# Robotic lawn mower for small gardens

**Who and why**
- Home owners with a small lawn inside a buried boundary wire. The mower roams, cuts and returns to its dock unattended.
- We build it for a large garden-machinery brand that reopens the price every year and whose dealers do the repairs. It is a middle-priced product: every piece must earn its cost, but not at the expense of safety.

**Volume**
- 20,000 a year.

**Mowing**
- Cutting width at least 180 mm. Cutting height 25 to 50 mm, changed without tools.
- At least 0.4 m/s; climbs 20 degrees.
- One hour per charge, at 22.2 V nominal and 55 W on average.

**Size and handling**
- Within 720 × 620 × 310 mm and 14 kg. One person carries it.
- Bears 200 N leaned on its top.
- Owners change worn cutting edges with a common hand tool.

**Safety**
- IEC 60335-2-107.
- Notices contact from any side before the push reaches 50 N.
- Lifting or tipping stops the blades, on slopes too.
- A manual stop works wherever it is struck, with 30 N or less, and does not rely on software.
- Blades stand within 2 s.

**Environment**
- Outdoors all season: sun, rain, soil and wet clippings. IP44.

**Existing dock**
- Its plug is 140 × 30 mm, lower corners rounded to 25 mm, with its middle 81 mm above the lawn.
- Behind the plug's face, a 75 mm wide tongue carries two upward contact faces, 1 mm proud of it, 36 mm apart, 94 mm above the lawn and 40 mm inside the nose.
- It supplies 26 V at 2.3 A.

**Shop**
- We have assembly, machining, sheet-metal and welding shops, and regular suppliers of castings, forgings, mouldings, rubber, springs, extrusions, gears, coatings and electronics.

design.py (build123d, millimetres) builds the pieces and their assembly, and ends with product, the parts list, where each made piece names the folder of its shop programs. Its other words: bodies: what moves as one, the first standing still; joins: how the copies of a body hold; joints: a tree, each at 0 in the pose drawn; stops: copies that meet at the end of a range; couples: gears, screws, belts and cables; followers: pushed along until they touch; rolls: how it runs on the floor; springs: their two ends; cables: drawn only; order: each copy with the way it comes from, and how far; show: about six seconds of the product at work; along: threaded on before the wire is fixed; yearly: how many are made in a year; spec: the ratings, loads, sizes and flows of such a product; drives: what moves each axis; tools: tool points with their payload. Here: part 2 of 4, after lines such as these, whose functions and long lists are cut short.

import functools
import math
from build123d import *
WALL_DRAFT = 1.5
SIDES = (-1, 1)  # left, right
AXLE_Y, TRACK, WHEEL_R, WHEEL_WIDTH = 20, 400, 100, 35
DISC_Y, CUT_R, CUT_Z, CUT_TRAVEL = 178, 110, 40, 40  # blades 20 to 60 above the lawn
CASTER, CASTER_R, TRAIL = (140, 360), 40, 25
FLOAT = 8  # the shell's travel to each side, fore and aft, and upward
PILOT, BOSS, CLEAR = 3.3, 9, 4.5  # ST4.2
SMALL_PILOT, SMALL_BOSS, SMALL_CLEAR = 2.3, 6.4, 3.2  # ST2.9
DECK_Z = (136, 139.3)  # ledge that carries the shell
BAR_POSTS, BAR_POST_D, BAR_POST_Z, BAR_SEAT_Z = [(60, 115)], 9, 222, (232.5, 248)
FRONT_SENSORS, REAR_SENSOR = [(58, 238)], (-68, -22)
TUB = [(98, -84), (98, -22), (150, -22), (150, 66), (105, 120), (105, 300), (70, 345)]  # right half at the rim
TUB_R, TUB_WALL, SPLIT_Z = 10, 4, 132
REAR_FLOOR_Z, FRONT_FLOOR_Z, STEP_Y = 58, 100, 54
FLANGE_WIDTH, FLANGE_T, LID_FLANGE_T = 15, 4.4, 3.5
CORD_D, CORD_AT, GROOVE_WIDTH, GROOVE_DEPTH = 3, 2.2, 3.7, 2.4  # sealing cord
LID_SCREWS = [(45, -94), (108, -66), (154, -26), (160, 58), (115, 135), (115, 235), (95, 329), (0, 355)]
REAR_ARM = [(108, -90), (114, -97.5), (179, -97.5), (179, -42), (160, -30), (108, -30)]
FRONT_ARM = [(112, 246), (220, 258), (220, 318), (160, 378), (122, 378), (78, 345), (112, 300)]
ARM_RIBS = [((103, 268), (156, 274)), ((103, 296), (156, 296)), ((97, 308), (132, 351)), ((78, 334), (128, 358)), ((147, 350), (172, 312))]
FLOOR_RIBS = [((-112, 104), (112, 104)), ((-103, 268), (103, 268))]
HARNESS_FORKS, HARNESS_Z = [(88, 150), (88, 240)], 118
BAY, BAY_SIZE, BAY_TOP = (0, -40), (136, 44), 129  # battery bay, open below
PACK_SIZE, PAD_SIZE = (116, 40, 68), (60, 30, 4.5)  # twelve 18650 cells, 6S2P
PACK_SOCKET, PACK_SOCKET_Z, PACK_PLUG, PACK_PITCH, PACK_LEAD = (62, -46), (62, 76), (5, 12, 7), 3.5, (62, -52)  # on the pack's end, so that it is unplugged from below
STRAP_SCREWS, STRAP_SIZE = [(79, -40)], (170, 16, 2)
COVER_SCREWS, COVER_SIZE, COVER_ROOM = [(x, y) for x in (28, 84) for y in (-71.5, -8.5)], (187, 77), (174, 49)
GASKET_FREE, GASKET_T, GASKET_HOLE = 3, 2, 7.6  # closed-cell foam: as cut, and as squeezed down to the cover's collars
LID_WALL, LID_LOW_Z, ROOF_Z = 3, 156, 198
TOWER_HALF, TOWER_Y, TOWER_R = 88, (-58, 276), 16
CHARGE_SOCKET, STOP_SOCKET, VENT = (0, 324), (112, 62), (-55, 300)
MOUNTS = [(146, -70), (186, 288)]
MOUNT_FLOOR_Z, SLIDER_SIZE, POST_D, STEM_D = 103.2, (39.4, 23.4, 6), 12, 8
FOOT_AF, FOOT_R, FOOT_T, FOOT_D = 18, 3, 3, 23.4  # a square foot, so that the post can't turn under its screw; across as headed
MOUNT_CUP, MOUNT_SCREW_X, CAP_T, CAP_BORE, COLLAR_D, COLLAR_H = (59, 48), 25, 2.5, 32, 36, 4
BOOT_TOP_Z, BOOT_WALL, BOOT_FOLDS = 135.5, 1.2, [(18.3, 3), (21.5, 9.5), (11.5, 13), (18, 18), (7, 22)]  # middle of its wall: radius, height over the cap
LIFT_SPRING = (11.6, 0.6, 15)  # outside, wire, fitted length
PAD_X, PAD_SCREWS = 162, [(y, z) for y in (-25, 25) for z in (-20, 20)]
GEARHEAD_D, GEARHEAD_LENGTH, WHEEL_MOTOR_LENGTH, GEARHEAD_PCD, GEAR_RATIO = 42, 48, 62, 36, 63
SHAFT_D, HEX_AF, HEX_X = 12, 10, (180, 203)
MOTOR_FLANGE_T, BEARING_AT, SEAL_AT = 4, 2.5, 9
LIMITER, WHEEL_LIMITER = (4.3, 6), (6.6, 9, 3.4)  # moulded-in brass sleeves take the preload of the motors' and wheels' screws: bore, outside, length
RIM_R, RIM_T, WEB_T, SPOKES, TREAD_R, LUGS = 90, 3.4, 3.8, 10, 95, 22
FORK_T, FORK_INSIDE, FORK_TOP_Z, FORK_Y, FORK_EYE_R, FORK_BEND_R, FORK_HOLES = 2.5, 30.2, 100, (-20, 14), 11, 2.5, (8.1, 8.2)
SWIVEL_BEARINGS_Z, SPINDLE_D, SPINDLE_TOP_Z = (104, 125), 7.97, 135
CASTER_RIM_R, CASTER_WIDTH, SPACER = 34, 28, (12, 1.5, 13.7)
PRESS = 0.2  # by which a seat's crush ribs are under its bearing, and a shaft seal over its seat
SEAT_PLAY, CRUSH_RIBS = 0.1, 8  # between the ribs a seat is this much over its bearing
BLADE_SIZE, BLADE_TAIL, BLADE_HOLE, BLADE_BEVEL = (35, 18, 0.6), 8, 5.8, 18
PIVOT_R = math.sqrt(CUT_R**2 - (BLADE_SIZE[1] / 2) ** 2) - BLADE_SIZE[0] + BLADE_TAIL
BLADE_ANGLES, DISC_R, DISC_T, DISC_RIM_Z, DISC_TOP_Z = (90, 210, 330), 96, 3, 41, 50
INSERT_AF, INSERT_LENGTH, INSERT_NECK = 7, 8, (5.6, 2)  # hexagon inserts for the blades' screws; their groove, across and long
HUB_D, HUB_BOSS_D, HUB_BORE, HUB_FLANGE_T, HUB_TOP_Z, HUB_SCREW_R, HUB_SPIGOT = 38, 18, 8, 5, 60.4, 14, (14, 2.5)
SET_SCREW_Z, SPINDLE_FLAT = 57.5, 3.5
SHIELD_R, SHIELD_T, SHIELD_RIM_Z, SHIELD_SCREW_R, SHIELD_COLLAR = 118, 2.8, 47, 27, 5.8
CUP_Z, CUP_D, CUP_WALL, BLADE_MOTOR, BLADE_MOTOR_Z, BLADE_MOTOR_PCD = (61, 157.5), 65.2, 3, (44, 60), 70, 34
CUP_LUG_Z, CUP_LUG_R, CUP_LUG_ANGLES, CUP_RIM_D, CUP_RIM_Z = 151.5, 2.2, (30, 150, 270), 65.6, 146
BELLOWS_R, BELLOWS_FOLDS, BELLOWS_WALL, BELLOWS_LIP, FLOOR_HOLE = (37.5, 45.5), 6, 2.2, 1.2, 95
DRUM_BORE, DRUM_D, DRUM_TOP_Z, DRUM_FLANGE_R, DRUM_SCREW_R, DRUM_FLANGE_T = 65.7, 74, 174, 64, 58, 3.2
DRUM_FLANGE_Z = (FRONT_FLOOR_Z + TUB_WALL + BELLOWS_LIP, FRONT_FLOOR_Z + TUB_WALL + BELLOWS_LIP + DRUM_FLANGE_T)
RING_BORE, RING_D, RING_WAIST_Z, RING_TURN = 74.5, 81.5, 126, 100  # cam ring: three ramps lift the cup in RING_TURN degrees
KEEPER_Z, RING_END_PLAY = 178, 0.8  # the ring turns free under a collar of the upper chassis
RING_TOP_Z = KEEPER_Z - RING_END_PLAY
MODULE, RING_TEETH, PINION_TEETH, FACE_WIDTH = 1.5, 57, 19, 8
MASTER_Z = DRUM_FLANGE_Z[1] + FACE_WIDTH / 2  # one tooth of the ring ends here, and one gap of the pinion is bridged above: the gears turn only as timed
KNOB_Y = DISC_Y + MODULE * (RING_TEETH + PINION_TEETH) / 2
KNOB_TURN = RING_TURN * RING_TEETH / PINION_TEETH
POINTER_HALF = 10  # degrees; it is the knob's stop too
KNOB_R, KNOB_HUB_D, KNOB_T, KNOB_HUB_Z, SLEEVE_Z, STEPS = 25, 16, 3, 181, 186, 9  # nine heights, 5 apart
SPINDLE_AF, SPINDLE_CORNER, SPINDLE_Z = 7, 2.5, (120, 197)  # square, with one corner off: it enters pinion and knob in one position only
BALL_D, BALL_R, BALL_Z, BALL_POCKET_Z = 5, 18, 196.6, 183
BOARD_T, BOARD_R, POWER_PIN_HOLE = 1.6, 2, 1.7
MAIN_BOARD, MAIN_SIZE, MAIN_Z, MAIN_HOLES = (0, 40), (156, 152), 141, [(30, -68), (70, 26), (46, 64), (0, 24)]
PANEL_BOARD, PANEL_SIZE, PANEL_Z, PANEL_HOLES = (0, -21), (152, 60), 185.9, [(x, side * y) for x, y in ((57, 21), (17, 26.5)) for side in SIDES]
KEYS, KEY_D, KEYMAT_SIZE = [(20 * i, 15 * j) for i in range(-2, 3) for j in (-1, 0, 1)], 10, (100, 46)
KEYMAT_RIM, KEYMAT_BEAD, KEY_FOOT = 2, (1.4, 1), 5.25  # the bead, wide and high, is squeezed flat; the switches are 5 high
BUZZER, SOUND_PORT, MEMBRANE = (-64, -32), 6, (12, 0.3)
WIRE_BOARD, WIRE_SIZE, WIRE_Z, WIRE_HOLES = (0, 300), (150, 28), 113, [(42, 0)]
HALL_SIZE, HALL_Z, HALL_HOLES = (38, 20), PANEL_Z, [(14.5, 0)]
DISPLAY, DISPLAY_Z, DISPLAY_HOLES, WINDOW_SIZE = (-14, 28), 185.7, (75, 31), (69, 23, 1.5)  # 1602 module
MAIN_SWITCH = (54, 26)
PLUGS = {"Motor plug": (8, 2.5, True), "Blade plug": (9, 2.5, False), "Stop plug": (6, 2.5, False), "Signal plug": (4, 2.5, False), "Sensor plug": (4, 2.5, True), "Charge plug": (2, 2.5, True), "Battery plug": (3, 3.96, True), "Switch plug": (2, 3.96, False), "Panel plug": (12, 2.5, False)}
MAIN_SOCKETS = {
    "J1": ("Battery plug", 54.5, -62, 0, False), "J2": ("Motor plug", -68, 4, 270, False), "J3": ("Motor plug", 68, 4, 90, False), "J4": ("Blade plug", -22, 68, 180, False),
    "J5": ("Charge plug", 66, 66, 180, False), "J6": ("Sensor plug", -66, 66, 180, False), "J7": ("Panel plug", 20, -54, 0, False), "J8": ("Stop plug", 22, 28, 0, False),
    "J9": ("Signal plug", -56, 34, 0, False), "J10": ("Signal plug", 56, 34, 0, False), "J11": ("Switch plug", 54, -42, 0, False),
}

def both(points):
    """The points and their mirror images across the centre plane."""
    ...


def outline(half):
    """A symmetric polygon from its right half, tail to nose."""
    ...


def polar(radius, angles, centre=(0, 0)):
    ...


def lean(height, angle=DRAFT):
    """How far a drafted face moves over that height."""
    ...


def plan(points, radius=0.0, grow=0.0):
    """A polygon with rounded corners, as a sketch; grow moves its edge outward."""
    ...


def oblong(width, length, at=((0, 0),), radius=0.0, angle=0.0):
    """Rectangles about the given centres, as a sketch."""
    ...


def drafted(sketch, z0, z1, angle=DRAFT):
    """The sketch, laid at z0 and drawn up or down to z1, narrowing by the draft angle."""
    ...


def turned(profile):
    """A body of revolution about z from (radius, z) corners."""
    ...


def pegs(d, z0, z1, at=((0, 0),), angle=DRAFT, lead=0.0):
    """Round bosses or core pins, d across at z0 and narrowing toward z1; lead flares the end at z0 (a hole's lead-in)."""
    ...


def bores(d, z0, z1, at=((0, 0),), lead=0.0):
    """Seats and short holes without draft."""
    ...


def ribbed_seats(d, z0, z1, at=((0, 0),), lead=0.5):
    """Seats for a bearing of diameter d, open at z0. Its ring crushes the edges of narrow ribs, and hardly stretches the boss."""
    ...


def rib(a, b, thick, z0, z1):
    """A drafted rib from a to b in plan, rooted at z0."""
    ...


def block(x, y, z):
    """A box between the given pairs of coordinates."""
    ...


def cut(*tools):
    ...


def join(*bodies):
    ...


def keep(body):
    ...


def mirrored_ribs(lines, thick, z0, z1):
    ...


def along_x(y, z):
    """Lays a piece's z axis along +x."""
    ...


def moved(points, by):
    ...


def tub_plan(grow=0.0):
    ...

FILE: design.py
def flange_plan():
    """The rim on which the halves meet."""
    with BuildSketch() as sketch:
        add(plan(outline(TUB), grow=FLANGE_WIDTH))
        corners = sorted(sketch.vertices(), key=lambda v: min(math.dist((abs(v.X), v.Y), (x + FLANGE_WIDTH, y)) for x, y in (TUB[1], TUB[4])))
        fillet(corners[:4], 4)
        fillet([v for v in sketch.vertices() if any(v.distance_to(c) < 1e-6 for c in corners[4:])], TUB_R + FLANGE_WIDTH)
    return sketch.sketch


def tub_body(inset=0.0):
    """The tub's outside, or the room in it: deep at the rear, raised over the cutter."""
    with BuildPart() as body:
        add(drafted(tub_plan(-inset), SPLIT_Z, REAR_FLOOR_Z + inset, WALL_DRAFT))
        cut(drafted(oblong(400, 400, [(0, STEP_Y - inset + 200 - lean(50, WALL_DRAFT))]), FRONT_FLOOR_Z - 50, FRONT_FLOOR_Z + inset, WALL_DRAFT))
    return body.part


def wheel_frame(side, x=PAD_X):
    """z points outward along the axle."""
    return Pos(side * x, AXLE_Y, WHEEL_R) * Rot(0, side * 90, 0) * Rot(0, 0, 90)


def mount_screws():
    return [(x + side * MOUNT_SCREW_X, y) for x, y in both(MOUNTS) for side in SIDES]


MOUNT_LEDGE_Z = MOUNT_FLOOR_Z + SLIDER_SIZE[2] + 0.2
MOUNT_WELL = (SLIDER_SIZE[0] + 0.8, SLIDER_SIZE[1] + 2 * FLOAT + 0.1)
DRUM_SCREWS = polar(DRUM_SCREW_R, (45, 135, 225, 315), (0, DISC_Y))
HALL_BOARDS = both(FRONT_SENSORS)
DISPLAY_SCREWS = moved([(i * DISPLAY_HOLES[0] / 2, j * DISPLAY_HOLES[1] / 2) for i in SIDES for j in SIDES], DISPLAY)
DETENT = (BALL_R, KNOB_Y)


def make_lower_chassis():
    under, rear, front = SPLIT_Z - FLANGE_T, REAR_FLOOR_Z + TUB_WALL, FRONT_FLOOR_Z + TUB_WALL
    mounts, casters, disc = both(MOUNTS), both([CASTER]), [(0, DISC_Y)]
    board_posts = moved(both(MAIN_HOLES), MAIN_BOARD)
    on_bay, on_floor = [p for p in board_posts if p[1] < 0], [p for p in board_posts if p[1] > 0]
    arms = [plan([(side * x, y) for x, y in arm], 5) for arm in (REAR_ARM, FRONT_ARM) for side in SIDES]
    with BuildPart() as tub:
        add(tub_body())
        join(drafted(flange_plan(), SPLIT_Z, under, 1), *[drafted(arm, SPLIT_Z, under, 1) for arm in arms])
        join(pegs(BOSS, under, under - 11, both(LID_SCREWS)), *mirrored_ribs(ARM_RIBS, 3, under, MOUNT_LEDGE_Z + 1))
        # cups for the shell mounts, towers for the casters, pads for the wheel motors
        join(drafted(oblong(MOUNT_CUP[0] + 6, MOUNT_CUP[1] + 6, mounts, 6), under, MOUNT_LEDGE_Z - 3, 1), drafted(oblong(MOUNT_WELL[0] + 6, MOUNT_WELL[1] + 6, mounts, 4), MOUNT_LEDGE_Z - 3, FRONT_FLOOR_Z, 1))
        join(pegs(SMALL_BOSS, MOUNT_LEDGE_Z - 3, FRONT_FLOOR_Z + 0.5, mount_screws()), pegs(28.6, under, SWIVEL_BEARINGS_Z[0], casters), pegs(BOSS, FRONT_FLOOR_Z, FRONT_FLOOR_Z - 11.5, DRUM_SCREWS))
        depth = PAD_X - TUB[2][0] + 3
        for side in SIDES:
            join([wheel_frame(side) * pad for pad in [*pegs(GEARHEAD_D + 9.6, -depth, 0), *pegs(BOSS, -depth, 0, PAD_SCREWS)]])
        cut(tub_body(TUB_WALL))
        # battery bay, bosses for its strap and cover, posts for the boards
        join(drafted(oblong(BAY_SIZE[0] + 2 * TUB_WALL, BAY_SIZE[1] + 2 * TUB_WALL, [BAY], 6), REAR_FLOOR_Z + 1, BAY_TOP + TUB_WALL))
        join(pegs(BOSS, rear, rear + 12, both(STRAP_SCREWS + COVER_SCREWS)), pegs(SMALL_BOSS + 0.6, BAY_TOP + 1, MAIN_Z, on_bay), pegs(SMALL_BOSS + 1.4, front, MAIN_Z, on_floor))
        join(pegs(SMALL_BOSS + 0.4, front, WIRE_Z, moved(both(WIRE_HOLES), WIRE_BOARD)), *[rib(a, b, 2.4, front, front + 7) for a, b in FLOOR_RIBS])
        join(drafted(oblong(16, 2.4, both(HARNESS_FORKS)), front, HARNESS_Z + 7), pegs(2 * DRUM_FLANGE_R + 6, front, front + 2, disc, 2))
        cut(pegs(2 * DRUM_FLANGE_R + 1.4, front + 2, front, disc, 2), drafted(oblong(30, 12, [(0, KNOB_Y + 8)]), front + 2.5, front), pegs(FLOOR_HOLE, FRONT_FLOOR_Z, front, disc, 2))
        cut(drafted(oblong(*BAY_SIZE, [BAY], 3), REAR_FLOOR_Z, BAY_TOP), drafted(oblong(9, 14, [PACK_LEAD], 2), BAY_TOP, BAY_TOP + TUB_WALL, 1))
        reach = [(BAY_SIZE[k] - PACK_SIZE[k]) / 2 + 1 for k in (0, 1)]  # ribs that centre the pack
        join(drafted(oblong(reach[0], 2.4, both([(PACK_SIZE[0] / 2 + 0.1 + reach[0] / 2, BAY[1] + 10)])), BAY_TOP + 1, BAY_TOP - 24, 0.5))
        join(drafted(oblong(2.4, reach[1], both([(36, BAY[1] + side * (PACK_SIZE[1] / 2 + 0.1 + reach[1] / 2)) for side in SIDES])), BAY_TOP + 1, BAY_TOP - 24, 0.5))
        cut(drafted(oblong(5.4, 6, both(HARNESS_FORKS)), HARNESS_Z + 7, HARNESS_Z - 2.5, 1))
        cut(drafted(oblong(*MOUNT_CUP, mounts, 3), SPLIT_Z, MOUNT_LEDGE_Z, 1), drafted(oblong(*MOUNT_WELL, mounts, 1), MOUNT_LEDGE_Z, MOUNT_FLOOR_Z, 0.5))
        cut(pegs(5, MOUNT_FLOOR_Z, FRONT_FLOOR_Z, [(x, y + side * 15) for x, y in mounts for side in SIDES], 2))  # drains
        low, high = SWIVEL_BEARINGS_Z
        cut(ribbed_seats(22, low, low + 7, casters), ribbed_seats(22, high + 7, high, casters), pegs(20, high, low + 7, casters))  # seats for 608 bearings
        with BuildSketch(Plane.XY.offset(SPLIT_Z)):
            add(tub_plan(CORD_AT + GROOVE_WIDTH / 2))
            add(tub_plan(CORD_AT - GROOVE_WIDTH / 2), mode=Mode.SUBTRACT)
        extrude(amount=-GROOVE_DEPTH, mode=Mode.SUBTRACT)
        cut(pegs(PILOT, SPLIT_Z, under - 9, both(LID_SCREWS), 0.5, 0.5), pegs(PILOT, front, FRONT_FLOOR_Z - 9, DRUM_SCREWS, 0.5, 0.5), pegs(PILOT, REAR_FLOOR_Z, rear + 10, both(STRAP_SCREWS + COVER_SCREWS), 0.5, 0.5))
        cut(pegs(SMALL_PILOT, MAIN_Z, MAIN_Z - 9, board_posts, 0.5, 0.3), pegs(3.6, FRONT_FLOOR_Z, MAIN_Z - 11, on_floor), pegs(SMALL_PILOT, WIRE_Z, front + 0.5, moved(both(WIRE_HOLES), WIRE_BOARD), 0.5, 0.3))
        cut(pegs(SMALL_PILOT, MOUNT_LEDGE_Z, MOUNT_LEDGE_Z - 7.6, mount_screws(), 0.5, 0.3))
        for side in SIDES:
            cut([wheel_frame(side) * hole for hole in [*pegs(GEARHEAD_D + 0.8, 0, -depth - 4, lead=0.3), *pegs(PILOT, 0, -13, PAD_SCREWS, 0.5, 0.5)]])
    return tub.part


def lid_body(inset=0.0):
    """The upper chassis's outside, or the room in it: a low deck with a tower under the hatches."""
    with BuildPart() as body:
        add(drafted(tub_plan(-TUB_WALL - 0.4 - inset), SPLIT_Z, LID_LOW_Z - inset, WALL_DRAFT))
        add(drafted(oblong(2 * (TOWER_HALF - inset), TOWER_Y[1] - TOWER_Y[0] - 2 * inset, [(0, sum(TOWER_Y) / 2)], TOWER_R - inset), LID_LOW_Z - inset, ROOF_Z - inset, WALL_DRAFT))
    return body.part


def step_angles():
    return [KNOB_TURN * (k / (STEPS - 1) - 0.5) for k in range(STEPS)]


def make_upper_chassis():
    ceiling, knob, disc = ROOF_Z - LID_WALL, [(0, KNOB_Y)], [(0, DISC_Y)]
    panel_screws = moved(both(PANEL_HOLES), PANEL_BOARD)
    hall_screws = [place for board in HALL_BOARDS for place in moved(both(HALL_HOLES), board)]
    with BuildPart() as keeper:  # holds the cam ring down and stops the cup; its gap is a funnel for the blade motor's cable
        add(pegs(RING_D + 0.5, ceiling, KEEPER_Z, disc))
        cut(pegs(RING_BORE + 1.6, KEEPER_Z, ceiling, disc), drafted(oblong(40, 34, polar(RING_D / 2, [235], disc[0]), angle=235), KEEPER_Z - 0.3, ceiling + 1, 20))
    with BuildPart() as lid:
        add(lid_body())
        join(drafted(flange_plan(), SPLIT_Z, SPLIT_Z + LID_FLANGE_T, 1), drafted(tub_plan(-TUB_WALL - 0.4), SPLIT_Z, SPLIT_Z - 3, 5))  # flange, and a lip that locates it
        cut(lid_body(LID_WALL), extrude(Plane.XY.offset(SPLIT_Z) * tub_plan(-TUB_WALL - 0.4 - LID_WALL), -3, mode=Mode.PRIVATE))
        join(keeper.part, pegs(KNOB_HUB_D + 6.4, ceiling, SLEEVE_Z, knob), pegs(BALL_D + 4.6, ceiling, BALL_POCKET_Z - 2, [DETENT]))
        join(pegs(SMALL_BOSS, ceiling, PANEL_Z + BOARD_T, panel_screws + hall_screws), pegs(5, ceiling, DISPLAY_Z, DISPLAY_SCREWS))
        join(*[rib((-TOWER_HALF + 3, y), (TOWER_HALF - 3, y), 1.8, ceiling, ceiling - 5) for y in (60, 92)])
        join(drafted(oblong(1.8, 24, both([(KEYMAT_SIZE[0] / 2 + 1.1, PANEL_BOARD[1])])), ceiling, ceiling - 5))  # locate the keymat
        stop = [-90 + side * (180 - KNOB_TURN / 2 - POINTER_HALF) for side in SIDES]  # ends the knob's turn
        join(drafted(plan([*polar(KNOB_R + 2.6, stop, knob[0]), *polar(KNOB_R + 7.6, stop[::-1], knob[0])]), ROOF_Z, ROOF_Z + KNOB_T))
        cut(*[drafted(oblong(4, 0.9, polar(KNOB_R + 9.5, [90 + a], knob[0]), angle=90 + a), ROOF_Z, ROOF_Z - 0.4) for a in step_angles()])  # ticks of the height dial
        cut(pegs(KNOB_HUB_D + 0.5, ROOF_Z, SLEEVE_Z, knob, 0.5), bores(KNOB_HUB_D + 2.4, ROOF_Z, ROOF_Z - 2, knob, 0.3), pegs(BALL_D + 0.4, ROOF_Z, BALL_POCKET_Z, [DETENT], 0.5))
        cut(pegs(KEY_D + 0.6, ceiling, ROOF_Z, moved(KEYS, PANEL_BOARD), 2), drafted(oblong(WINDOW_SIZE[0] - 5, WINDOW_SIZE[1] - 6, [DISPLAY], 1.5), ROOF_Z, ceiling, 5))
        cut(bores(20, ROOF_Z, ceiling, [MAIN_SWITCH]), bores(26, ceiling, ceiling + 0.6, [MAIN_SWITCH]), bores(12.2, LID_LOW_Z, LID_LOW_Z - LID_WALL, [CHARGE_SOCKET, STOP_SOCKET, VENT]))
        cut(pegs(CLEAR + 0.1, SPLIT_Z + LID_FLANGE_T, SPLIT_Z, both(LID_SCREWS)), pegs(SMALL_PILOT, PANEL_Z + BOARD_T, ceiling + 1, panel_screws + hall_screws, 0.5, 0.3))
        cut(pegs(SOUND_PORT, ROOF_Z, ceiling, [BUZZER], 5), pegs(1.7, DISPLAY_Z, ceiling - 1, DISPLAY_SCREWS, 0.5, 0.2))
    return lid.part


def make_chassis_seal():
    """Silicone cord: as high as it is free, as wide as it spreads in the groove"""
    width = math.pi * CORD_D**2 / 4 / GROOVE_DEPTH
    with BuildPart() as seal:
        with BuildSketch():
            add(tub_plan(CORD_AT + width / 2))
            add(tub_plan(CORD_AT - width / 2), mode=Mode.SUBTRACT)
        extrude(amount=CORD_D)
    return seal.part


def make_battery_cover():
    """z = 0 is the face on the gasket; the screws clamp its collars against the chassis."""
    screws = moved(both(COVER_SCREWS), (-BAY[0], -BAY[1]))
    with BuildPart() as cover:
        add(drafted(oblong(*COVER_SIZE, radius=8), 0, -3, 1))
        add(drafted(oblong(COVER_ROOM[0] + 5, COVER_ROOM[1] + 5, radius=7), -3, -7.4, 3))
        join(pegs(GASKET_HOLE - 0.4, 0, GASKET_T, screws, 2))
        cut(drafted(oblong(*COVER_ROOM, radius=4.5), 0, -4.6, 3), pegs(CLEAR + 0.1, -3, GASKET_T, screws))
    return cover.part


def make_cover_gasket():
    with BuildPart() as gasket:
        with BuildSketch():
            RectangleRounded(*COVER_SIZE, 8)
            RectangleRounded(*COVER_ROOM, 4.5, mode=Mode.SUBTRACT)
            with Locations(*moved(both(COVER_SCREWS), (-BAY[0], -BAY[1]))):
                Circle(GASKET_HOLE / 2, mode=Mode.SUBTRACT)
        extrude(amount=GASKET_FREE)
    return gasket.part


def make_battery_strap():
    with BuildPart() as strap:
        with BuildSketch():
            RectangleRounded(*STRAP_SIZE[:2], 4)
            with Locations(*moved(both(STRAP_SCREWS), (-BAY[0], -BAY[1]))):
                Circle(CLEAR / 2, mode=Mode.SUBTRACT)
        extrude(amount=STRAP_SIZE[2])
    return strap.part


def make_battery_pad():
    with BuildPart() as pad:
        with BuildSketch():
            RectangleRounded(*PAD_SIZE[:2], 4)
        extrude(amount=PAD_SIZE[2])
    return pad.part


# ---------------------------------------------------------------- Shell mounts
def make_mount_slider():
    """Slides fore and aft in the chassis; the post's foot slides across in it."""
    length, width, high = SLIDER_SIZE
    with BuildPart() as slider:
        add(drafted(oblong(length, width, radius=1.5), high, 0))
        cut(drafted(oblong(FOOT_AF + 2 * FLOAT + 0.8, FOOT_AF + 0.6, radius=2), 0, FOOT_T + 0.2))
        with BuildSketch(Plane.XY.offset(high)):
            SlotCenterToCenter(2 * FLOAT - 0.8, POST_D + 0.8)
        extrude(amount=FOOT_T - high, mode=Mode.SUBTRACT)
    return slider.part


POST_SHOULDER = DECK_Z[0] - MOUNT_FLOOR_Z
POST_LENGTH = DECK_Z[1] + LIFT_SPRING[2] - MOUNT_FLOOR_Z
POST_PROFILE = [(0, 0), (FOOT_D / 2, 0), (FOOT_D / 2, FOOT_T), (POST_D / 2, FOOT_T), (POST_D / 2, POST_SHOULDER), (STEM_D / 2, POST_SHOULDER), (STEM_D / 2, POST_LENGTH - 0.5), (STEM_D / 2 - 0.5, POST_LENGTH), (0, POST_LENGTH)]
POST_TAP, POST_DRILL = 9, 12


def drilled(d, z0, z1, tap_drill=None, thread_to=None):
    """A blind hole that ends in the drill's point; with a thread at its major diameter down to thread_to."""
    way, core = math.copysign(1, z1 - z0), (tap_drill or d) / 2
    mouth = [(d / 2, z0), (d / 2, thread_to), (core, thread_to)] if tap_drill else [(core, z0)]
    return turned([(0, z0), *mouth, (core, z1), (0, z1 + way * 0.6 * core)])


def make_mount_post():
    with BuildPart() as post:
        add(turned(POST_PROFILE))
        extrude(oblong(FOOT_AF, FOOT_AF, radius=FOOT_R), POST_LENGTH, mode=Mode.INTERSECT)
        cut(drilled(4, POST_LENGTH, POST_LENGTH - POST_DRILL, 3.3, POST_LENGTH - POST_TAP))  # M4
    return post.part


def make_mount_cap():
    with BuildPart() as cap:
        add(drafted(oblong(MOUNT_CUP[0] - 1.4, MOUNT_CUP[1] - 1.4, radius=3), 0, CAP_T))
        add(pegs(COLLAR_D, CAP_T, CAP_T + COLLAR_H))
        cut(pegs(CAP_BORE, 0, CAP_T + COLLAR_H, lead=0.3), bores(SMALL_CLEAR, 0, CAP_T, [(side * MOUNT_SCREW_X, 0) for side in SIDES]))
    return cap.part

def make_mount_boot():
    """Keeps dirt out, and brings the post back to the middle with about 1.1 N a mm at 60 Shore A; it is stretched over the cap's collar."""
    high, foot, neck = BOOT_TOP_Z - MOUNT_LEDGE_Z - CAP_T, COLLAR_D / 2 - 0.9, POST_D / 2 - 0.3
    with BuildPart() as boot:
        with BuildSketch(Plane.XZ):
            with BuildLine():
                FilletPolyline(*BOOT_FOLDS, radius=BOOT_WALL)
            trace(line_width=BOOT_WALL)
            add(plan([(foot, 0), (foot + 2.4, 0), (foot + 2.4, COLLAR_H), (foot, COLLAR_H)]))
            add(plan([(neck, high - 2.8), (neck + 2, high - 2.8), (neck + 2, high), (neck, high)]))
        revolve(axis=Axis.Z)
    return boot.part


def coil_spring(outside, wire, length):
    with BuildPart() as spring:
        with BuildSketch():
            Circle(outside / 2)
            Circle(outside / 2 - wire, mode=Mode.SUBTRACT)
        extrude(amount=length)
    return spring.part


STOP_SPRING = (16.6, 1, BAR_SEAT_Z[1] - BAR_SEAT_Z[0])
DETENT_SPRING = (4.8, 0.7, BALL_Z - math.sqrt((BALL_D / 2) ** 2 - 1.8**2) - BALL_POCKET_Z)


def make_lift_spring():
    return coil_spring(*LIFT_SPRING)


def make_stop_spring():
    return coil_spring(*STOP_SPRING)


def make_detent_spring():
    return coil_spring(*DETENT_SPRING)


# ---------------------------------------------------------------- Wheel drive
GEARHEAD_SCREWS = polar(GEARHEAD_PCD / 2, (0, 90, 180, 270))


def make_motor_flange():
    """Closes the chassis wall and carries gearhead, bearing and shaft seal; z points outward."""
    with BuildPart() as flange:
        add(drafted(oblong(63, 53, radius=6), 0, MOTOR_FLANGE_T, 1))
        add(pegs(28, MOTOR_FLANGE_T, SEAL_AT + 7.5))
        cut(bores(21 + SEAT_PLAY, 0, BEARING_AT, lead=0.4), ribbed_seats(21, BEARING_AT, BEARING_AT + 5, lead=0), pegs(19.4, BEARING_AT + 5, SEAL_AT, angle=3), bores(22, SEAL_AT + 7.5, SEAL_AT, lead=0.5))  # 6801 bearing, 12 x 22 x 7 seal
        cut(turned([(22.3, 0), (25, 0), (25, 1.5), (22.3, 1.5)]))  # O-ring 45 x 2, squeezed a quarter
        cut(pegs(CLEAR + 0.1, MOTOR_FLANGE_T, 0, PAD_SCREWS), bores(LIMITER[1], 0, MOTOR_FLANGE_T, GEARHEAD_SCREWS))
    return flange.part


def hexagon(across_flats):
    with BuildSketch() as sketch:
        RegularPolygon(across_flats / 2, 6, major_radius=False)
    return sketch.sketch


def rim_profile(radius, half, inward=0.0):
    """One side of a rim's outer face: it falls from a middle bead, which keys the tread."""
    return [(radius - lean(half, 1) - inward, half), (radius - inward, 2.5), (radius + 0.8, 1.9), (radius + 0.82, 0)]


def both_faces(half):
    """A profile from its upper half, which runs from the axis side out to the middle plane."""
    return [*half, *[(r, -z) for r, z in half[::-1] if z]]


WHEEL_HUB_Z = (HEX_X[0] - TRACK / 2 + 0.5, HEX_X[1] - TRACK / 2)


def make_drive_wheel():
    """z points outward, from the wheel's middle plane."""
    half, inner = WHEEL_WIDTH / 2 - 1.5, RIM_R - RIM_T
    with BuildPart() as wheel:
        add(turned(both_faces([(0, WEB_T / 2), (inner, WEB_T / 2), (inner + lean(half, 1), half), *rim_profile(RIM_R, half)])))
        join(pegs(19, 0, WHEEL_HUB_Z[0]), pegs(19, 0, WHEEL_HUB_Z[1] + WHEEL_LIMITER[2]))
        for way, start in ((-1, 9), (1, 12)):
            join(*[rib(*polar(start - (way < 0), [a]), *polar(inner + 1, [a]), 2.6, 0, way * (half - 3)) for a in range(0, 360, 360 // SPOKES)])
        join(turned([(11, 0), (14, 0), (13.8, half - 2), (11.2, half - 2)]))
        cut(drafted(hexagon(HEX_AF + 0.45), WHEEL_HUB_Z[0], WHEEL_HUB_Z[1], 0.5), bores(WHEEL_LIMITER[1], WHEEL_HUB_Z[1], WHEEL_HUB_Z[1] + WHEEL_LIMITER[2]))
        cut(pegs(12.6, WHEEL_HUB_Z[0], WHEEL_HUB_Z[0] + 1, angle=45))
    return wheel.part


def make_tread():
    half, edge = WHEEL_WIDTH / 2, WHEEL_WIDTH / 2 - 1.5
    with BuildPart() as tread:
        seat = rim_profile(RIM_R, edge)[::-1]
        upper = [*seat, (seat[-1][0], half), (TREAD_R - 0.4, half), (TREAD_R, 0)]
        add(turned([*upper, *[(r, -z) for r, z in upper[-2:0:-1]]]))
        with BuildSketch() as lug:
            add(plan([(-5, -TREAD_R + 1), (-3, -WHEEL_R - 1), (3, -WHEEL_R - 1), (5, -TREAD_R + 1)]))
            Circle(WHEEL_R, mode=Mode.INTERSECT)
        for way in SIDES:  # two staggered rows of lugs
            tooth = drafted(lug.sketch, 0, way * (half - 0.5), 1)
            join([Rot(0, 0, 90 + 360 / LUGS * (k + (way > 0) / 2)) * tooth for k in range(LUGS)])
    return tread.part


# ---------------------------------------------------------------- Casters
FORK_DROP = FORK_TOP_Z - CASTER_R
FORK_SHOULDER = FORK_T + FORK_BEND_R + 5  # the legs taper from this far below the top


def fork_leg():
    """A leg's outline: y, and z from the fork's top."""
    with BuildSketch() as leg:
        with BuildLine():
            Polyline((FORK_Y[0], -FORK_SHOULDER), (FORK_Y[0], 0), (FORK_Y[1], 0), (FORK_Y[1], -FORK_SHOULDER))
            eye = [tangent_point((y, -FORK_SHOULDER), (-TRAIL, -FORK_DROP), FORK_EYE_R, way) for y, way in zip(FORK_Y, (1, -1))]
            Line((FORK_Y[0], -FORK_SHOULDER), eye[0])
            ThreePointArc(eye[0], (-TRAIL, -FORK_DROP - FORK_EYE_R), eye[1])
            Line(eye[1], (FORK_Y[1], -FORK_SHOULDER))
        make_face()
    return leg.sketch


def tangent_point(point, centre, radius, way):
    turn = math.atan2(point[1] - centre[1], point[0] - centre[0]) + way * math.acos(radius / math.dist(point, centre))
    return polar(radius, [math.degrees(turn)], centre)[0]


def make_caster_fork():
    """The origin is on the swivel axis, in the top face."""
    with BuildPart() as fork:
        with BuildSketch(Plane.XZ):
            with Locations((0, -FORK_TOP_Z)):
                RectangleRounded(FORK_INSIDE + 2 * FORK_T, 2 * FORK_TOP_Z, FORK_BEND_R + FORK_T)
                RectangleRounded(FORK_INSIDE, 2 * (FORK_TOP_Z - FORK_T), FORK_BEND_R, mode=Mode.SUBTRACT)
        extrude(amount=FORK_TOP_Z, both=True)
        extrude(Plane.YZ * fork_leg(), FORK_INSIDE, both=True, mode=Mode.INTERSECT)
        cut(bores(FORK_HOLES[0], 1, -FORK_T - 1), along_x(-TRAIL, -FORK_DROP) * bores(FORK_HOLES[1], -FORK_INSIDE, FORK_INSIDE)[0])
    return fork.part


def pin_profile(head, high, length, start=0.0):
    """A headed pin of SPINDLE_D: its head from z = 0 to high, and a spigot from start."""
    r = SPINDLE_D / 2
    foot = [(0, start), (r - 0.3, start), (r, start + 0.3), (r, 0), (head / 2, 0)] if start else [(0, 0), (head / 2 - 0.4, 0), (head / 2, 0.4)]
    return [*foot, (head / 2, high), (r, high), (r, length - 0.6), (r - 0.6, length), (0, length)]


SPINDLE_PROFILE = pin_profile(12, SWIVEL_BEARINGS_Z[0] - FORK_TOP_Z, SPINDLE_TOP_Z - FORK_TOP_Z, -FORK_T)
SPINDLE_GROOVE = SWIVEL_BEARINGS_Z[1] + 7.1 - FORK_TOP_Z
AXLE_HEAD = 2.6
AXLE_GROOVE = AXLE_HEAD + FORK_INSIDE + 2 * FORK_T + 0.3
AXLE_PROFILE = pin_profile(13, AXLE_HEAD, AXLE_GROOVE + 3.5)
CLIP_GROOVE = (7, 0.95)  # DIN 6799 7


def grooved_pin(profile, at):
    with BuildPart() as pin:
        add(turned(profile))
        cut(turned([(CLIP_GROOVE[0] / 2, at), (SPINDLE_D, at), (SPINDLE_D, at + CLIP_GROOVE[1]), (CLIP_GROOVE[0] / 2, at + CLIP_GROOVE[1])]))
    return pin.part


def make_caster_spindle():
    return grooved_pin(SPINDLE_PROFILE, SPINDLE_GROOVE)


def make_caster_axle():
    return grooved_pin(AXLE_PROFILE, AXLE_GROOVE)


def make_bearing_spacer():
    """Lies between the inner rings of a caster's two bearings."""
    with BuildPart() as spacer:
        with BuildSketch():
            Circle(SPACER[0] / 2)
            Circle(SPACER[0] / 2 - SPACER[1], mode=Mode.SUBTRACT)
        extrude(amount=SPACER[2])
    return spacer.part


def make_caster_wheel():
    half, inner = CASTER_WIDTH / 2, CASTER_RIM_R - 3
    with BuildPart() as wheel:
        add(turned(both_faces([(0, half), (13.9, half), (14.1, 1.4), (inner, 1.4), (inner + lean(half, 1), half - 2), *rim_profile(CASTER_RIM_R, half - 2)])))
        for way in SIDES:
            join(*[rib(*polar(13, [a]), *polar(inner + 1, [a]), 2, 0, way * (half - 4)) for a in range(0, 360, 60)])
            cut(ribbed_seats(22, way * half, way * (half - 7)), pegs(19.8, way * (half - 7), 0, angle=2))  # seats for 608 bearings
    return wheel.part


def make_caster_tyre():
    edge = CASTER_WIDTH / 2 - 2
    seat = rim_profile(CASTER_RIM_R, edge)
    with BuildPart() as tyre:
        with BuildSketch(Plane.XZ):
            with BuildLine():
                Polyline((CASTER_RIM_R + 2, edge), *both_faces(seat), (CASTER_RIM_R + 2, -edge))
                ThreePointArc((CASTER_RIM_R + 2, -edge), (CASTER_R, 0), (CASTER_RIM_R + 2, edge))
            make_face()
        revolve(axis=Axis.Z)
    return tyre.part


# ---------------------------------------------------------------- Cutter; its round pieces stand on the z axis at their height
CUP_SCREWS = polar(BLADE_MOTOR_PCD / 2, (45, 135, 225, 315))
SHIELD_SCREWS = polar(SHIELD_SCREW_R, (0, 90, 180, 270))
HUB_SCREWS = polar(HUB_SCREW_R, (60, 180, 300))
SHIELD_TOP_Z = CUP_Z[0] - BELLOWS_LIP


def make_motor_cup():
    """A true cylinder under its rim, so that it has the same play in the drum's mouth at every height; its weight centres the three lugs on their ramps."""
    floor = CUP_Z[0] + CUP_WALL
    with BuildPart() as lug:
        with BuildSketch(Plane.YZ.offset(CUP_D / 2 - 2)):
            with Locations((0, CUP_LUG_Z)):
                Circle(CUP_LUG_R)
            add(plan(outline([(CUP_LUG_R, CUP_LUG_Z), (CUP_LUG_R - 0.1, CUP_Z[1])])))
        extrude(amount=(RING_D - CUP_D) / 2 + 2.5)
        keep(turned([(0, CUP_LUG_Z - 3), (RING_D / 2, CUP_LUG_Z - 3), (RING_D / 2 + 0.1, CUP_LUG_Z), (RING_D / 2, CUP_Z[1]), (0, CUP_Z[1])]))
    with BuildPart() as cup:
        join(bores(CUP_D, CUP_Z[0], CUP_RIM_Z), pegs(CUP_RIM_D, CUP_LUG_Z, CUP_RIM_Z), pegs(CUP_RIM_D, CUP_LUG_Z, CUP_Z[1], angle=2), [Rot(0, 0, a) * lug.part for a in CUP_LUG_ANGLES])
        cut(pegs(CUP_D - 2 * CUP_WALL, CUP_Z[1], floor, angle=0.5, lead=0.5))
        join(pegs(27.4, floor, BLADE_MOTOR_Z), pegs(LIMITER[1] + 4.4, floor, BLADE_MOTOR_Z, CUP_SCREWS), pegs(SMALL_BOSS + 0.6, floor, floor + 9, SHIELD_SCREWS))
        cut(bores(22, CUP_Z[0], CUP_Z[0] + 7, lead=0.5), bores(16.1, BLADE_MOTOR_Z, CUP_Z[0], lead=0.3))  # 8 x 22 x 7 seal, the motor's pilot
        cut(bores(LIMITER[1], CUP_Z[0], BLADE_MOTOR_Z, CUP_SCREWS), pegs(SMALL_PILOT, CUP_Z[0], floor + 7, SHIELD_SCREWS, 0.5, 0.3))
    return cup.part


def make_guide_drum():
    """Guides the cup, keys it against turning, and carries the cam ring and the pinion."""
    low, top = DRUM_FLANGE_Z
    floor, pinion = FRONT_FLOOR_Z + TUB_WALL, [(0, KNOB_Y - DISC_Y)]
    with BuildPart() as drum:
        add(pegs(2 * DRUM_FLANGE_R, low, top, angle=1))
        join(turned([(DRUM_SCREW_R - 4.6, low), (DRUM_SCREW_R - 4.6, floor), (DRUM_FLANGE_R, floor), (DRUM_FLANGE_R, low)]))  # limits the squeeze on the bellows
        join(pegs(DRUM_D, top, DRUM_TOP_Z, angle=0.5), pegs(DRUM_D - 1, low, FRONT_FLOOR_Z, angle=2), pegs(8, top, top + FACE_WIDTH + 0.5, pinion, 0.5))
        cut(pegs(DRUM_BORE + 2 * lean(DRUM_TOP_Z - FRONT_FLOOR_Z, 0.5), DRUM_TOP_Z, FRONT_FLOOR_Z, angle=0.5, lead=0.6))
        slot_foot = CUP_LUG_Z - CUT_TRAVEL / 2 - CUP_LUG_R - 0.3
        cut(*[drafted(oblong(12, 2 * (CUP_LUG_R + 0.15 + lean(DRUM_TOP_Z - slot_foot, 0.5)), polar(DRUM_D / 2 - 2, [a]), angle=a), DRUM_TOP_Z, slot_foot, 0.5) for a in CUP_LUG_ANGLES])
        cut(pegs(CLEAR + 0.1, top, floor, moved(DRUM_SCREWS, (0, -DISC_Y))), pegs(3.6, floor, top + FACE_WIDTH - 2, pinion))
    return drum.part


def gear_plan(teeth, inset=0.0, backlash=0.2, pressure=20):
    """Involute teeth, one of them on +x; inset gives their outline at the narrow end of a draft."""
    pitch = MODULE * teeth / 2
    base, root, tip = pitch * math.cos(math.radians(pressure)), pitch - 1.25 * MODULE - inset, pitch + MODULE - inset
    involute = lambda r: math.degrees(math.tan(angle := math.acos(min(base / r, 1))) - angle)
    half = lambda r: math.degrees(((math.pi * MODULE - backlash) / 4 - inset) / pitch) + involute(pitch) - involute(r)
    radii = [max(base, root) + (tip - max(base, root)) * f for f in (0, 0.4, 1)]
    with BuildSketch() as sketch:
        with BuildLine():
            for k in range(teeth):
                at = 360 * k / teeth
                for way in SIDES:
                    flank = [polar(r, [at + way * half(r)])[0] for r in radii]
                    ThreePointArc(*flank)
                    if base > root:
                        Line(polar(root, [at + way * half(root)])[0], flank[0])
                Line(*polar(tip, [at - half(tip), at + half(tip)]))
                Line(*polar(root, [at + half(root), at + 360 / teeth - half(root)]))
        make_face()
    return sketch.sketch


def ring_bore(z):
    """Radius of the cam ring's bore, which is drafted both ways from its waist."""
    return RING_BORE / 2 - lean(RING_WAIST_Z - DRUM_FLANGE_Z[1]) + lean(z - RING_WAIST_Z)


def ramp_tool():
    """What lies above one helical ramp of the cam ring, centred on +x."""
    lead, inner = CUT_TRAVEL * 360 / RING_TURN, ring_bore(CUP_LUG_Z)
    slope = math.atan(lead / (2 * math.pi * inner))
    span = RING_TURN + 2 * math.degrees(CUP_LUG_R / inner)
    start = CUP_LUG_Z - CUP_LUG_R / math.cos(slope) - lead * span / 720
    rails = [Edge.make_helix(lead, lead * span / 360, radius, (0, 0, start)).rotate(Axis.Z, -span / 2) for radius in (inner - 3, RING_D / 2 + 3)]
    with BuildPart() as tool:
        add(Solid.extrude(Face.make_surface_from_curves(*rails), (0, 0, 70)))
        for angle, foot in ((-span / 2 + 1.2, start + 0.8), (span / 2 - 1.2, start + lead * span / 360 + 0.3)):  # draft on the end stops
            add(drafted(oblong(12, 2 * (0.85 + lean(70)), polar(inner + 2, [angle]), angle=angle), foot + 70, foot))
    return tool.part


def make_cam_ring():
    low = DRUM_FLANGE_Z[1]
    with BuildPart() as ring:
        loft([Plane.XY.offset(low + rise) * Rot(0, 0, 90) * gear_plan(RING_TEETH, lean(rise, 0.7)) for rise in (0, FACE_WIDTH)], ruled=True)
        add(pegs(RING_D - 0.3, low + FACE_WIDTH, RING_TOP_Z, angle=0.75))
        cut(turned([(0, low), (RING_BORE / 2 + 0.5, low), (RING_BORE / 2, low + 0.5), (ring_bore(RING_WAIST_Z), RING_WAIST_Z), (ring_bore(RING_TOP_Z), RING_TOP_Z), (0, RING_TOP_Z)]))
        tool = ramp_tool()
        cut([Rot(0, 0, a) * tool for a in CUP_LUG_ANGLES])
        cut(drafted(oblong(3 * MODULE, 4 * MODULE, [(0, MODULE * (RING_TEETH / 2 + 0.75))]), low + FACE_WIDTH, MASTER_Z))  # the short master tooth
    return ring.part


def spindle_corners():
    half = SPINDLE_AF / 2
    return [(-half, -half), (half, -half), (half, half - SPINDLE_CORNER), (half - SPINDLE_CORNER, half), (-half, half)]


def master_gap(z0, z1):
    """What fills the pinion's gap for the master tooth between two heights."""
    tip = MODULE * (PINION_TEETH / 2 + 1)
    return bores(2 * tip, z0, z1)[0] & block((-1.7 * MODULE, 1.7 * MODULE), (-tip - 1, 3 * MODULE - tip), (z0, z1))


def make_height_pinion():
    low = DRUM_FLANGE_Z[1]
    top = low + FACE_WIDTH
    with BuildPart() as pinion:
        extrude(Plane.XY.offset(low) * Rot(0, 0, 270 + 180 / PINION_TEETH) * gear_plan(PINION_TEETH), FACE_WIDTH)
        join(pegs(14.4, top, SPINDLE_Z[0] + 12), master_gap(MASTER_Z + 0.5, top))
        cut(turned([(6.9, low), (9.9, low), (9.8, top - 2.6), (7, top - 2.6)]), pegs(8.3, low, top + 1, angle=0.5, lead=0.4))
        cut(drafted(plan(spindle_corners(), grow=0.18), SPINDLE_Z[0] + 12, SPINDLE_Z[0], 0.5), pegs(11, SPINDLE_Z[0] + 12, SPINDLE_Z[0] + 9.5, angle=45))
    return pinion.part


def make_height_spindle():
    with BuildPart() as spindle:
        extrude(plan(spindle_corners()), SPINDLE_Z[1] - SPINDLE_Z[0])
    return spindle.part


KNOB_Z = ROOF_Z + 0.2
KNOB_GROOVE_Z = (SLEEVE_Z - 1.2, SLEEVE_Z - 0.1)  # DIN 471 16 x 1


def make_height_knob():
    top, mouth = KNOB_Z + KNOB_T, BALL_Z + BALL_D / math.sqrt(2) - KNOB_Z
    with BuildPart() as knob:
        add(pegs(2 * KNOB_R, KNOB_Z, top))
        join(drafted(plan([(0, 0), *polar(KNOB_R + 6, [90 - POINTER_HALF]), (0, KNOB_R + 7.5), *polar(KNOB_R + 6, [90 + POINTER_HALF])]), KNOB_Z, top), pegs(KNOB_HUB_D + 0.1, KNOB_Z, KNOB_HUB_Z, angle=0.5))  # pointer, hub
        join(drafted(oblong(4.2, 2 * KNOB_R - 4, radius=2), top, top + 11, 2))  # grip
        cut(turned([(7.6, KNOB_GROOVE_Z[0]), (9, KNOB_GROOVE_Z[0]), (9, KNOB_GROOVE_Z[1]), (7.6, KNOB_GROOVE_Z[1])]))
        cut(drafted(plan(spindle_corners(), grow=0.2), KNOB_HUB_Z, SPINDLE_Z[1] + 0.5, 0.5), pegs(13.4, KNOB_HUB_Z, KNOB_HUB_Z + 4, angle=45))  # a funnel finds the spindle as the lid comes down
        cut(pegs(2 * mouth, KNOB_Z, KNOB_Z + 1.2, polar(BALL_R, step_angles()), 45))  # a notch for the ball at each height
    return knob.part


def bellows_folds():
    """Radius and height of the inside of each fold."""
    low, high = CUP_Z[0] + 1, FRONT_FLOOR_Z + 1.5
    return [(BELLOWS_R[k % 2], low + (high - low) * k / (2 * BELLOWS_FOLDS)) for k in range(2 * BELLOWS_FOLDS + 1)]


def make_bellows():
    """Soft EPDM, 40 Shore A, so that the cutter's weight works it; its lips are clamped under the cup and under the drum's flange."""
    folds, floor, lip = bellows_folds(), FRONT_FLOOR_Z + TUB_WALL, BELLOWS_LIP + 0.3
    neck, outer, hole = BELLOWS_R[0], DRUM_SCREW_R - 5.4, SHIELD_SCREW_R - 4.6
    with BuildPart() as bellows:
        inside = [(hole, SHIELD_TOP_Z), (hole, SHIELD_TOP_Z + lip), (neck, SHIELD_TOP_Z + lip), *folds, (neck, floor + lip)]
        outside = [(outer, floor + lip), (outer, floor), (neck + BELLOWS_WALL, floor), *[(r + BELLOWS_WALL, z) for r, z in folds[::-1]], (neck + BELLOWS_WALL, SHIELD_TOP_Z)]
        with BuildSketch(Plane.XZ) as section:
            add(plan(inside + outside))
            fillet([v for v in section.vertices() if folds[0][1] < v.Y < folds[-1][1]], 0.5)
        revolve(axis=Axis.Z)
        cut(bores(SHIELD_COLLAR + 0.2, SHIELD_TOP_Z, SHIELD_TOP_Z + lip, SHIELD_SCREWS))
    return bellows.part


def make_blade_shield():
    top, low, hole = SHIELD_TOP_Z, SHIELD_TOP_Z - SHIELD_T, SHIELD_SCREW_R - 4.6
    with BuildPart() as shield:
        with BuildSketch(Plane.XZ) as section:
            add(plan([(hole, top), (DISC_R + 6, top), (SHIELD_R - 3, SHIELD_RIM_Z + SHIELD_T), (SHIELD_R - 0.1, SHIELD_RIM_Z + SHIELD_T), (SHIELD_R, SHIELD_RIM_Z), (SHIELD_R - 4.2, SHIELD_RIM_Z), (DISC_R + 5, low), (hole, low)]))
            fillet([v for v in section.vertices() if DISC_R < v.X < DISC_R + 8], 8)
        revolve(axis=Axis.Z)
        join(turned([(34, low), (36, low), (35.9, DISC_TOP_Z + 2), (34.1, DISC_TOP_Z + 2)]))  # labyrinth against wound grass
        join(*[rib(*polar(BELLOWS_R[1] + 6, [a]), *polar(DISC_R + 2, [a]), 2, top, top + 4) for a in range(15, 360, 30)])
        join(pegs(SHIELD_COLLAR, top, top + BELLOWS_LIP, SHIELD_SCREWS, 2))  # the screws clamp these against the cup
        cut(pegs(SMALL_CLEAR + 0.1, top + BELLOWS_LIP, low, SHIELD_SCREWS))
    return shield.part


def insert_body():
    """A blade's insert without its thread: the hexagon keeps it from turning, the groove from pulling out."""
    neck, start = INSERT_NECK[0] / 2, (INSERT_LENGTH - INSERT_NECK[1]) / 2
    with BuildPart() as body:
        extrude(hexagon(INSERT_AF), INSERT_LENGTH)
        cut(turned([(neck, start), (INSERT_AF, start), (INSERT_AF, start + INSERT_NECK[1]), (neck, start + INSERT_NECK[1])]))
    return body.part


def blade_inserts(body):
    return [Rot(0, 0, angle) * Pos(PIVOT_R, 0, DISC_RIM_Z) * body for angle in BLADE_ANGLES]


def make_cutting_disc():
    rim, crown_z, pivots = DISC_RIM_Z + DISC_T, DISC_TOP_Z - DISC_T, polar(PIVOT_R, BLADE_ANGLES)
    with BuildPart() as disc:
        add(turned([(0, DISC_TOP_Z), (46, DISC_TOP_Z), (70, rim), (DISC_R - 0.1, rim), (DISC_R, DISC_RIM_Z), (69.6, DISC_RIM_Z), (45.6, crown_z), (0, crown_z)]))
        join(turned([(38, DISC_TOP_Z), (40, DISC_TOP_Z), (39.9, DISC_TOP_Z + 5), (38.1, DISC_TOP_Z + 5)]))  # labyrinth
        join(pegs(13, rim, DISC_RIM_Z + INSERT_LENGTH, pivots), *[rib(*polar(71, [a]), *polar(DISC_R - 3, [a]), 2.2, rim, rim + 8) for a in range(0, 360, 60)])  # vanes draw the grass up
        cut(blade_inserts(insert_body()))
        cut(bores(HUB_SPIGOT[0] + 0.2, DISC_TOP_Z, crown_z, lead=0.4), bores(CLEAR, DISC_TOP_Z, crown_z, HUB_SCREWS))
    return disc.part


HUB_Z = (DISC_TOP_Z - HUB_SPIGOT[1], DISC_TOP_Z, DISC_TOP_Z + HUB_FLANGE_T, HUB_TOP_Z)
HUB_CHAMFER = 0.4


def make_disc_hub():
    """Bore 8 H7 for the motor shaft, an M4 set screw on its flat, three M4 for the disc."""
    spigot, boss, c = HUB_SPIGOT[0] / 2, HUB_BOSS_D / 2, HUB_CHAMFER
    with BuildPart() as hub:
        add(turned([(0, HUB_Z[0]), (spigot - c, HUB_Z[0]), (spigot, HUB_Z[0] + c), (spigot, HUB_Z[1]), (HUB_D / 2, HUB_Z[1]), (HUB_D / 2, HUB_Z[2] - c), (HUB_D / 2 - c, HUB_Z[2]), (boss, HUB_Z[2]), (boss, HUB_Z[3] - c), (boss - c, HUB_Z[3]), (0, HUB_Z[3])]))
        cut(bores(HUB_BORE, HUB_Z[3], HUB_Z[1], lead=c), bores(HUB_BORE, HUB_Z[0], HUB_Z[1], lead=c), bores(4, HUB_Z[2], HUB_Z[1], HUB_SCREWS), along_x(0, SET_SCREW_Z) * bores(4, 0, boss + 1)[0])
    return hub.part


def make_blade():
    """Ground on both long edges, as the disc turns both ways; the pivot is at the origin."""
    length, width, thick = BLADE_SIZE
    land = thick / math.tan(math.radians(BLADE_BEVEL))
    with BuildPart() as blade:
        with BuildSketch(Plane.YZ.offset(-BLADE_TAIL)):
            add(plan(outline([(width / 2, 0), (width / 2 - land, thick)])))
        extrude(amount=length)
        cut(bores(BLADE_HOLE, -1, 1))
    return blade.part


SCREW_HEAD, SCREW_SHOULDER, SCREW_LENGTH, SCREW_SOCKET = (10, 2.6), (5.6, 1), 8, (2.5, 2)  # across and high; the blades' screws
SCREW_RELIEF = (3.1, 0.9)  # across and long, under the shoulder
SCREW_TOP = SCREW_SHOULDER[1] + SCREW_HEAD[1]
SCREW_HEAD_PROFILE = [(SCREW_SHOULDER[0] / 2, 0), (SCREW_SHOULDER[0] / 2, SCREW_SHOULDER[1]), (SCREW_HEAD[0] / 2, SCREW_SHOULDER[1]), (SCREW_HEAD[0] / 2, SCREW_TOP - 1), (SCREW_HEAD[0] / 2 - 1.5, SCREW_TOP), (0, SCREW_TOP)]


def make_blade_screw():
    """M4 shoulder screw; the shoulder's end is at z = 0 and the thread points down."""
    with BuildPart() as screw:
        add(turned([(0, -SCREW_LENGTH), (2, -SCREW_LENGTH), (2, -SCREW_RELIEF[1]), (SCREW_RELIEF[0] / 2, -SCREW_RELIEF[1]), (SCREW_RELIEF[0] / 2, 0), *SCREW_HEAD_PROFILE]))
        extrude(Plane.XY.offset(SCREW_TOP) * hexagon(SCREW_SOCKET[0]), -SCREW_SOCKET[1], mode=Mode.SUBTRACT)
    return screw.part


# ---------------------------------------------------------------- Control panel and boards
def make_keymat():
    """Its rim stands on the panel board and presses a bead against the roof, round the key holes; each key presses a switch. z = 0 on the board."""
    high = ROOF_Z - LID_WALL - PANEL_Z - BOARD_T
    with BuildPart() as mat:
        add(drafted(oblong(*KEYMAT_SIZE, radius=4), high, 0))
        cut(drafted(oblong(*[side - 2 * KEYMAT_RIM for side in KEYMAT_SIZE], radius=2), 0, high - 1))
        wide, top = KEYMAT_BEAD[0], high + KEYMAT_BEAD[1]
        join(drafted(oblong(*KEYMAT_SIZE, radius=4), high, top, 5) - drafted(oblong(*[side - 2 * wide for side in KEYMAT_SIZE], radius=4 - wide), top, high, 5))
        join(pegs(KEY_D, high, high + LID_WALL + 2.2, KEYS, 3))
        cut(*[Pos(*key) * turned([(2, high - 1), (KEY_D / 2 - 1.4, high - 1), (KEY_D / 2 - 1.6, high + 3), (2.1, high + 3)]) for key in KEYS])
        join(pegs(4, high - 1, KEY_FOOT, KEYS))
    return mat.part


def make_display_window():
    with BuildPart() as window:
        with BuildSketch():
            RectangleRounded(*WINDOW_SIZE[:2], 2)
        extrude(amount=WINDOW_SIZE[2])
    return window.part


def board(size, holes, sockets=()):
    with BuildPart() as bare:
        with BuildSketch():
            RectangleRounded(*size, BOARD_R)
            with Locations(*both(holes)):
                Circle(SMALL_CLEAR / 2, mode=Mode.SUBTRACT)
            for kind, x, y, turn, _ in sockets:  # JST VH pins
                ways, pitch, _ = PLUGS[kind]
                with Locations(Location((x, y), turn)), GridLocations(pitch, 0, ways, 1):
                    Circle(POWER_PIN_HOLE / 2, mode=Mode.SUBTRACT)
        extrude(amount=BOARD_T)
    return bare.part


def make_main_board():
    return board(MAIN_SIZE, MAIN_HOLES, [MAIN_SOCKETS["J1"], MAIN_SOCKETS["J11"]])


def make_panel_board():
    return board(PANEL_SIZE, PANEL_HOLES)


def make_wire_sensor_board():
    return board(WIRE_SIZE, WIRE_HOLES)


def make_hall_board():
    return board(HALL_SIZE, HALL_HOLES)


# ---------------------------------------------------------------- Bought parts
def tapping_screw(d, length):
    """ISO 7049 pan head."""
    head, high = 1.9 * d, 0.83 * d
    with BuildPart() as screw:
        add(turned([(0, -length), (0.1 * d, -length), (d / 2, 0.8 * d - length), (d / 2, 0), (head / 2, 0), (head / 2, 0.55 * high), (0.33 * head, high), (0, high)]))
        for angle in (0, 90):  # cross recess
            extrude(Plane.XY.offset(high) * oblong(d, 0.2 * d, angle=angle), -0.55 * high, mode=Mode.SUBTRACT)
    return screw.part


def button_screw(d, length):
    """ISO 7380."""
    head, high, key = {4: (7.6, 2.2, 2.5), 6: (10.5, 3.3, 4)}[d]
    with BuildPart() as screw:
        add(turned([(0, -length), (0.39 * d, -length), (d / 2, 0.11 * d - length), (d / 2, 0), (head / 2, 0), (head / 2, 0.15 * high), (0.42 * head, 0.55 * high), (0.22 * head, high), (0, high)]))
        extrude(Plane.XY.offset(high) * hexagon(key), -0.6 * high, mode=Mode.SUBTRACT)
    return screw.part


def make_set_screw():
    with BuildPart() as screw:
        add(turned([(0, -5), (1.55, -5), (2, -4.5), (2, 0), (0, 0)]))
        extrude(hexagon(2), -2, mode=Mode.SUBTRACT)
    return screw.part


def annulus(bore, outside, thick):
    """Washers, shims, inserts, inner rings; with no bore, magnets and pins."""
    return turned([(bore / 2, 0), (outside / 2, 0), (outside / 2, thick), (bore / 2, thick)])


def outer_ring(inner, outside, width):
    """A ball bearing's outer ring with its balls and seals."""
    land = (outside - inner) / 6
    return turned([(inner / 2 + 0.05, 0.4), (outside / 2 - land, 0.4), (outside / 2 - land, 0), (outside / 2 - 0.3, 0), (outside / 2, 0.3), (outside / 2, width - 0.3), (outside / 2 - 0.3, width), (outside / 2 - land, width), (outside / 2 - land, width - 0.4), (inner / 2 + 0.05, width - 0.4)])


def o_ring(bore, cord):
    with BuildPart() as ring:
        Torus((bore + cord) / 2, cord / 2)
    return ring.part


def shaft_seal(d, outside=22 + PRESS, width=7):
    """Its rubber coat is oversize for a 22 bore, as ISO 6194 has it."""
    room = (outside - d) / 2
    case = [(0.93, 0), (1, 0.1), (1, 0.9), (0.93, 1), (0.76, 1), (0.72, 0.28)]
    lip = [(0.3, 0.28), (0.36, 0.8), (0.3, 0.95), (0.23, 0.95), (0, 0.72), (0.205, 0.28), (0.22, 0)]
    return turned([*[(d / 2 + a * room, b * width) for a, b in case], *[(d / 2 + a * width, b * width) for a, b in lip]])


def clip(groove, outside, thick, mouth):
    """An E-clip or circlip, open toward +x."""
    with BuildPart() as ring:
        add(annulus(groove, outside, thick))
        cut(block((0, outside), (-mouth / 2, mouth / 2), (0, thick)))
    return ring.part


def make_ball():
    with BuildPart() as ball:
        Sphere(BALL_D / 2)
    return ball.part


def make_insert():
    with BuildPart() as insert:
        add(insert_body())
        cut(bores(4, 0, INSERT_LENGTH))
    return insert.part


SHAFT_END = HEX_X[1] - PAD_X
MOTOR_END = -GEARHEAD_LENGTH - WHEEL_MOTOR_LENGTH


def make_gearhead_case():
    """Ring gear and output flange of the three-stage planetary gearhead, with its face at z = 0; no teeth are drawn"""
    r = GEARHEAD_D / 2
    with BuildPart() as case:
        add(turned([(6, -GEARHEAD_LENGTH), (r, -GEARHEAD_LENGTH), (r, 0), (10.5, 0), (10.5, BEARING_AT), (9.2, BEARING_AT), (9.2, 1.5), (SHAFT_D / 2 + 0.03, 1.5), (SHAFT_D / 2 + 0.03, -12), (16, -12), (16, 4 - GEARHEAD_LENGTH), (6, 4 - GEARHEAD_LENGTH)]))
        cut(bores(4, 0, -8, GEARHEAD_SCREWS))
    return case.part


def make_gearhead_output():
    """Planet carriers and output shaft, with a hexagon and an M6 thread for the wheel."""
    shoulder = HEX_X[0] - PAD_X
    with BuildPart() as output:
        add(turned([(5, 4.1 - GEARHEAD_LENGTH), (15.8, 4.1 - GEARHEAD_LENGTH), (15.8, -12.05), (SHAFT_D / 2, -12.05), (SHAFT_D / 2, shoulder - 0.2), (SHAFT_D / 2 - 0.2, shoulder), (0, shoulder), (0, 12 - GEARHEAD_LENGTH), (5, 12 - GEARHEAD_LENGTH)]))
        extrude(Plane.XY.offset(shoulder) * hexagon(HEX_AF), SHAFT_END - shoulder)
        cut(bores(6, SHAFT_END, SHAFT_END - 15))
    return output.part


def make_wheel_stator():
    r, face = GEARHEAD_D / 2, -GEARHEAD_LENGTH
    return turned([(0, MOTOR_END), (r - 2, MOTOR_END), (r - 0.3, MOTOR_END + 1.5), (r - 0.3, face), (3.03, face), (3.03, face - 7), (11, face - 7), (11, MOTOR_END + 12), (3.03, MOTOR_END + 12), (3.03, MOTOR_END + 4), (0, MOTOR_END + 4)])

def make_wheel_rotor():
    """Magnet rotor with the sun pinion on its shaft."""
    face = -GEARHEAD_LENGTH
    return turned([(0, MOTOR_END + 5), (3, MOTOR_END + 5), (3, MOTOR_END + 12.05), (10.6, MOTOR_END + 12.05), (10.6, face - 7.05), (3, face - 7.05), (3, face + 4.5), (4.8, face + 4.5), (4.8, face + 11.5), (0, face + 11.5)])


BLADE_MOTOR_TOP = BLADE_MOTOR_Z + BLADE_MOTOR[1]


def make_blade_stator():
    r, low, top = BLADE_MOTOR[0] / 2, BLADE_MOTOR_Z, BLADE_MOTOR_TOP
    with BuildPart() as stator:
        add(turned([(4.03, low - 1.8), (8, low - 1.8), (8, low), (r, low), (r, top - 1.5), (r - 1.5, top), (0, top), (0, top - 4), (4.03, top - 4), (4.03, top - 12), (12, top - 12), (12, low + 11), (4.03, low + 11)]))
        cut(bores(4, low, low + 9, CUP_SCREWS))
    return stator.part
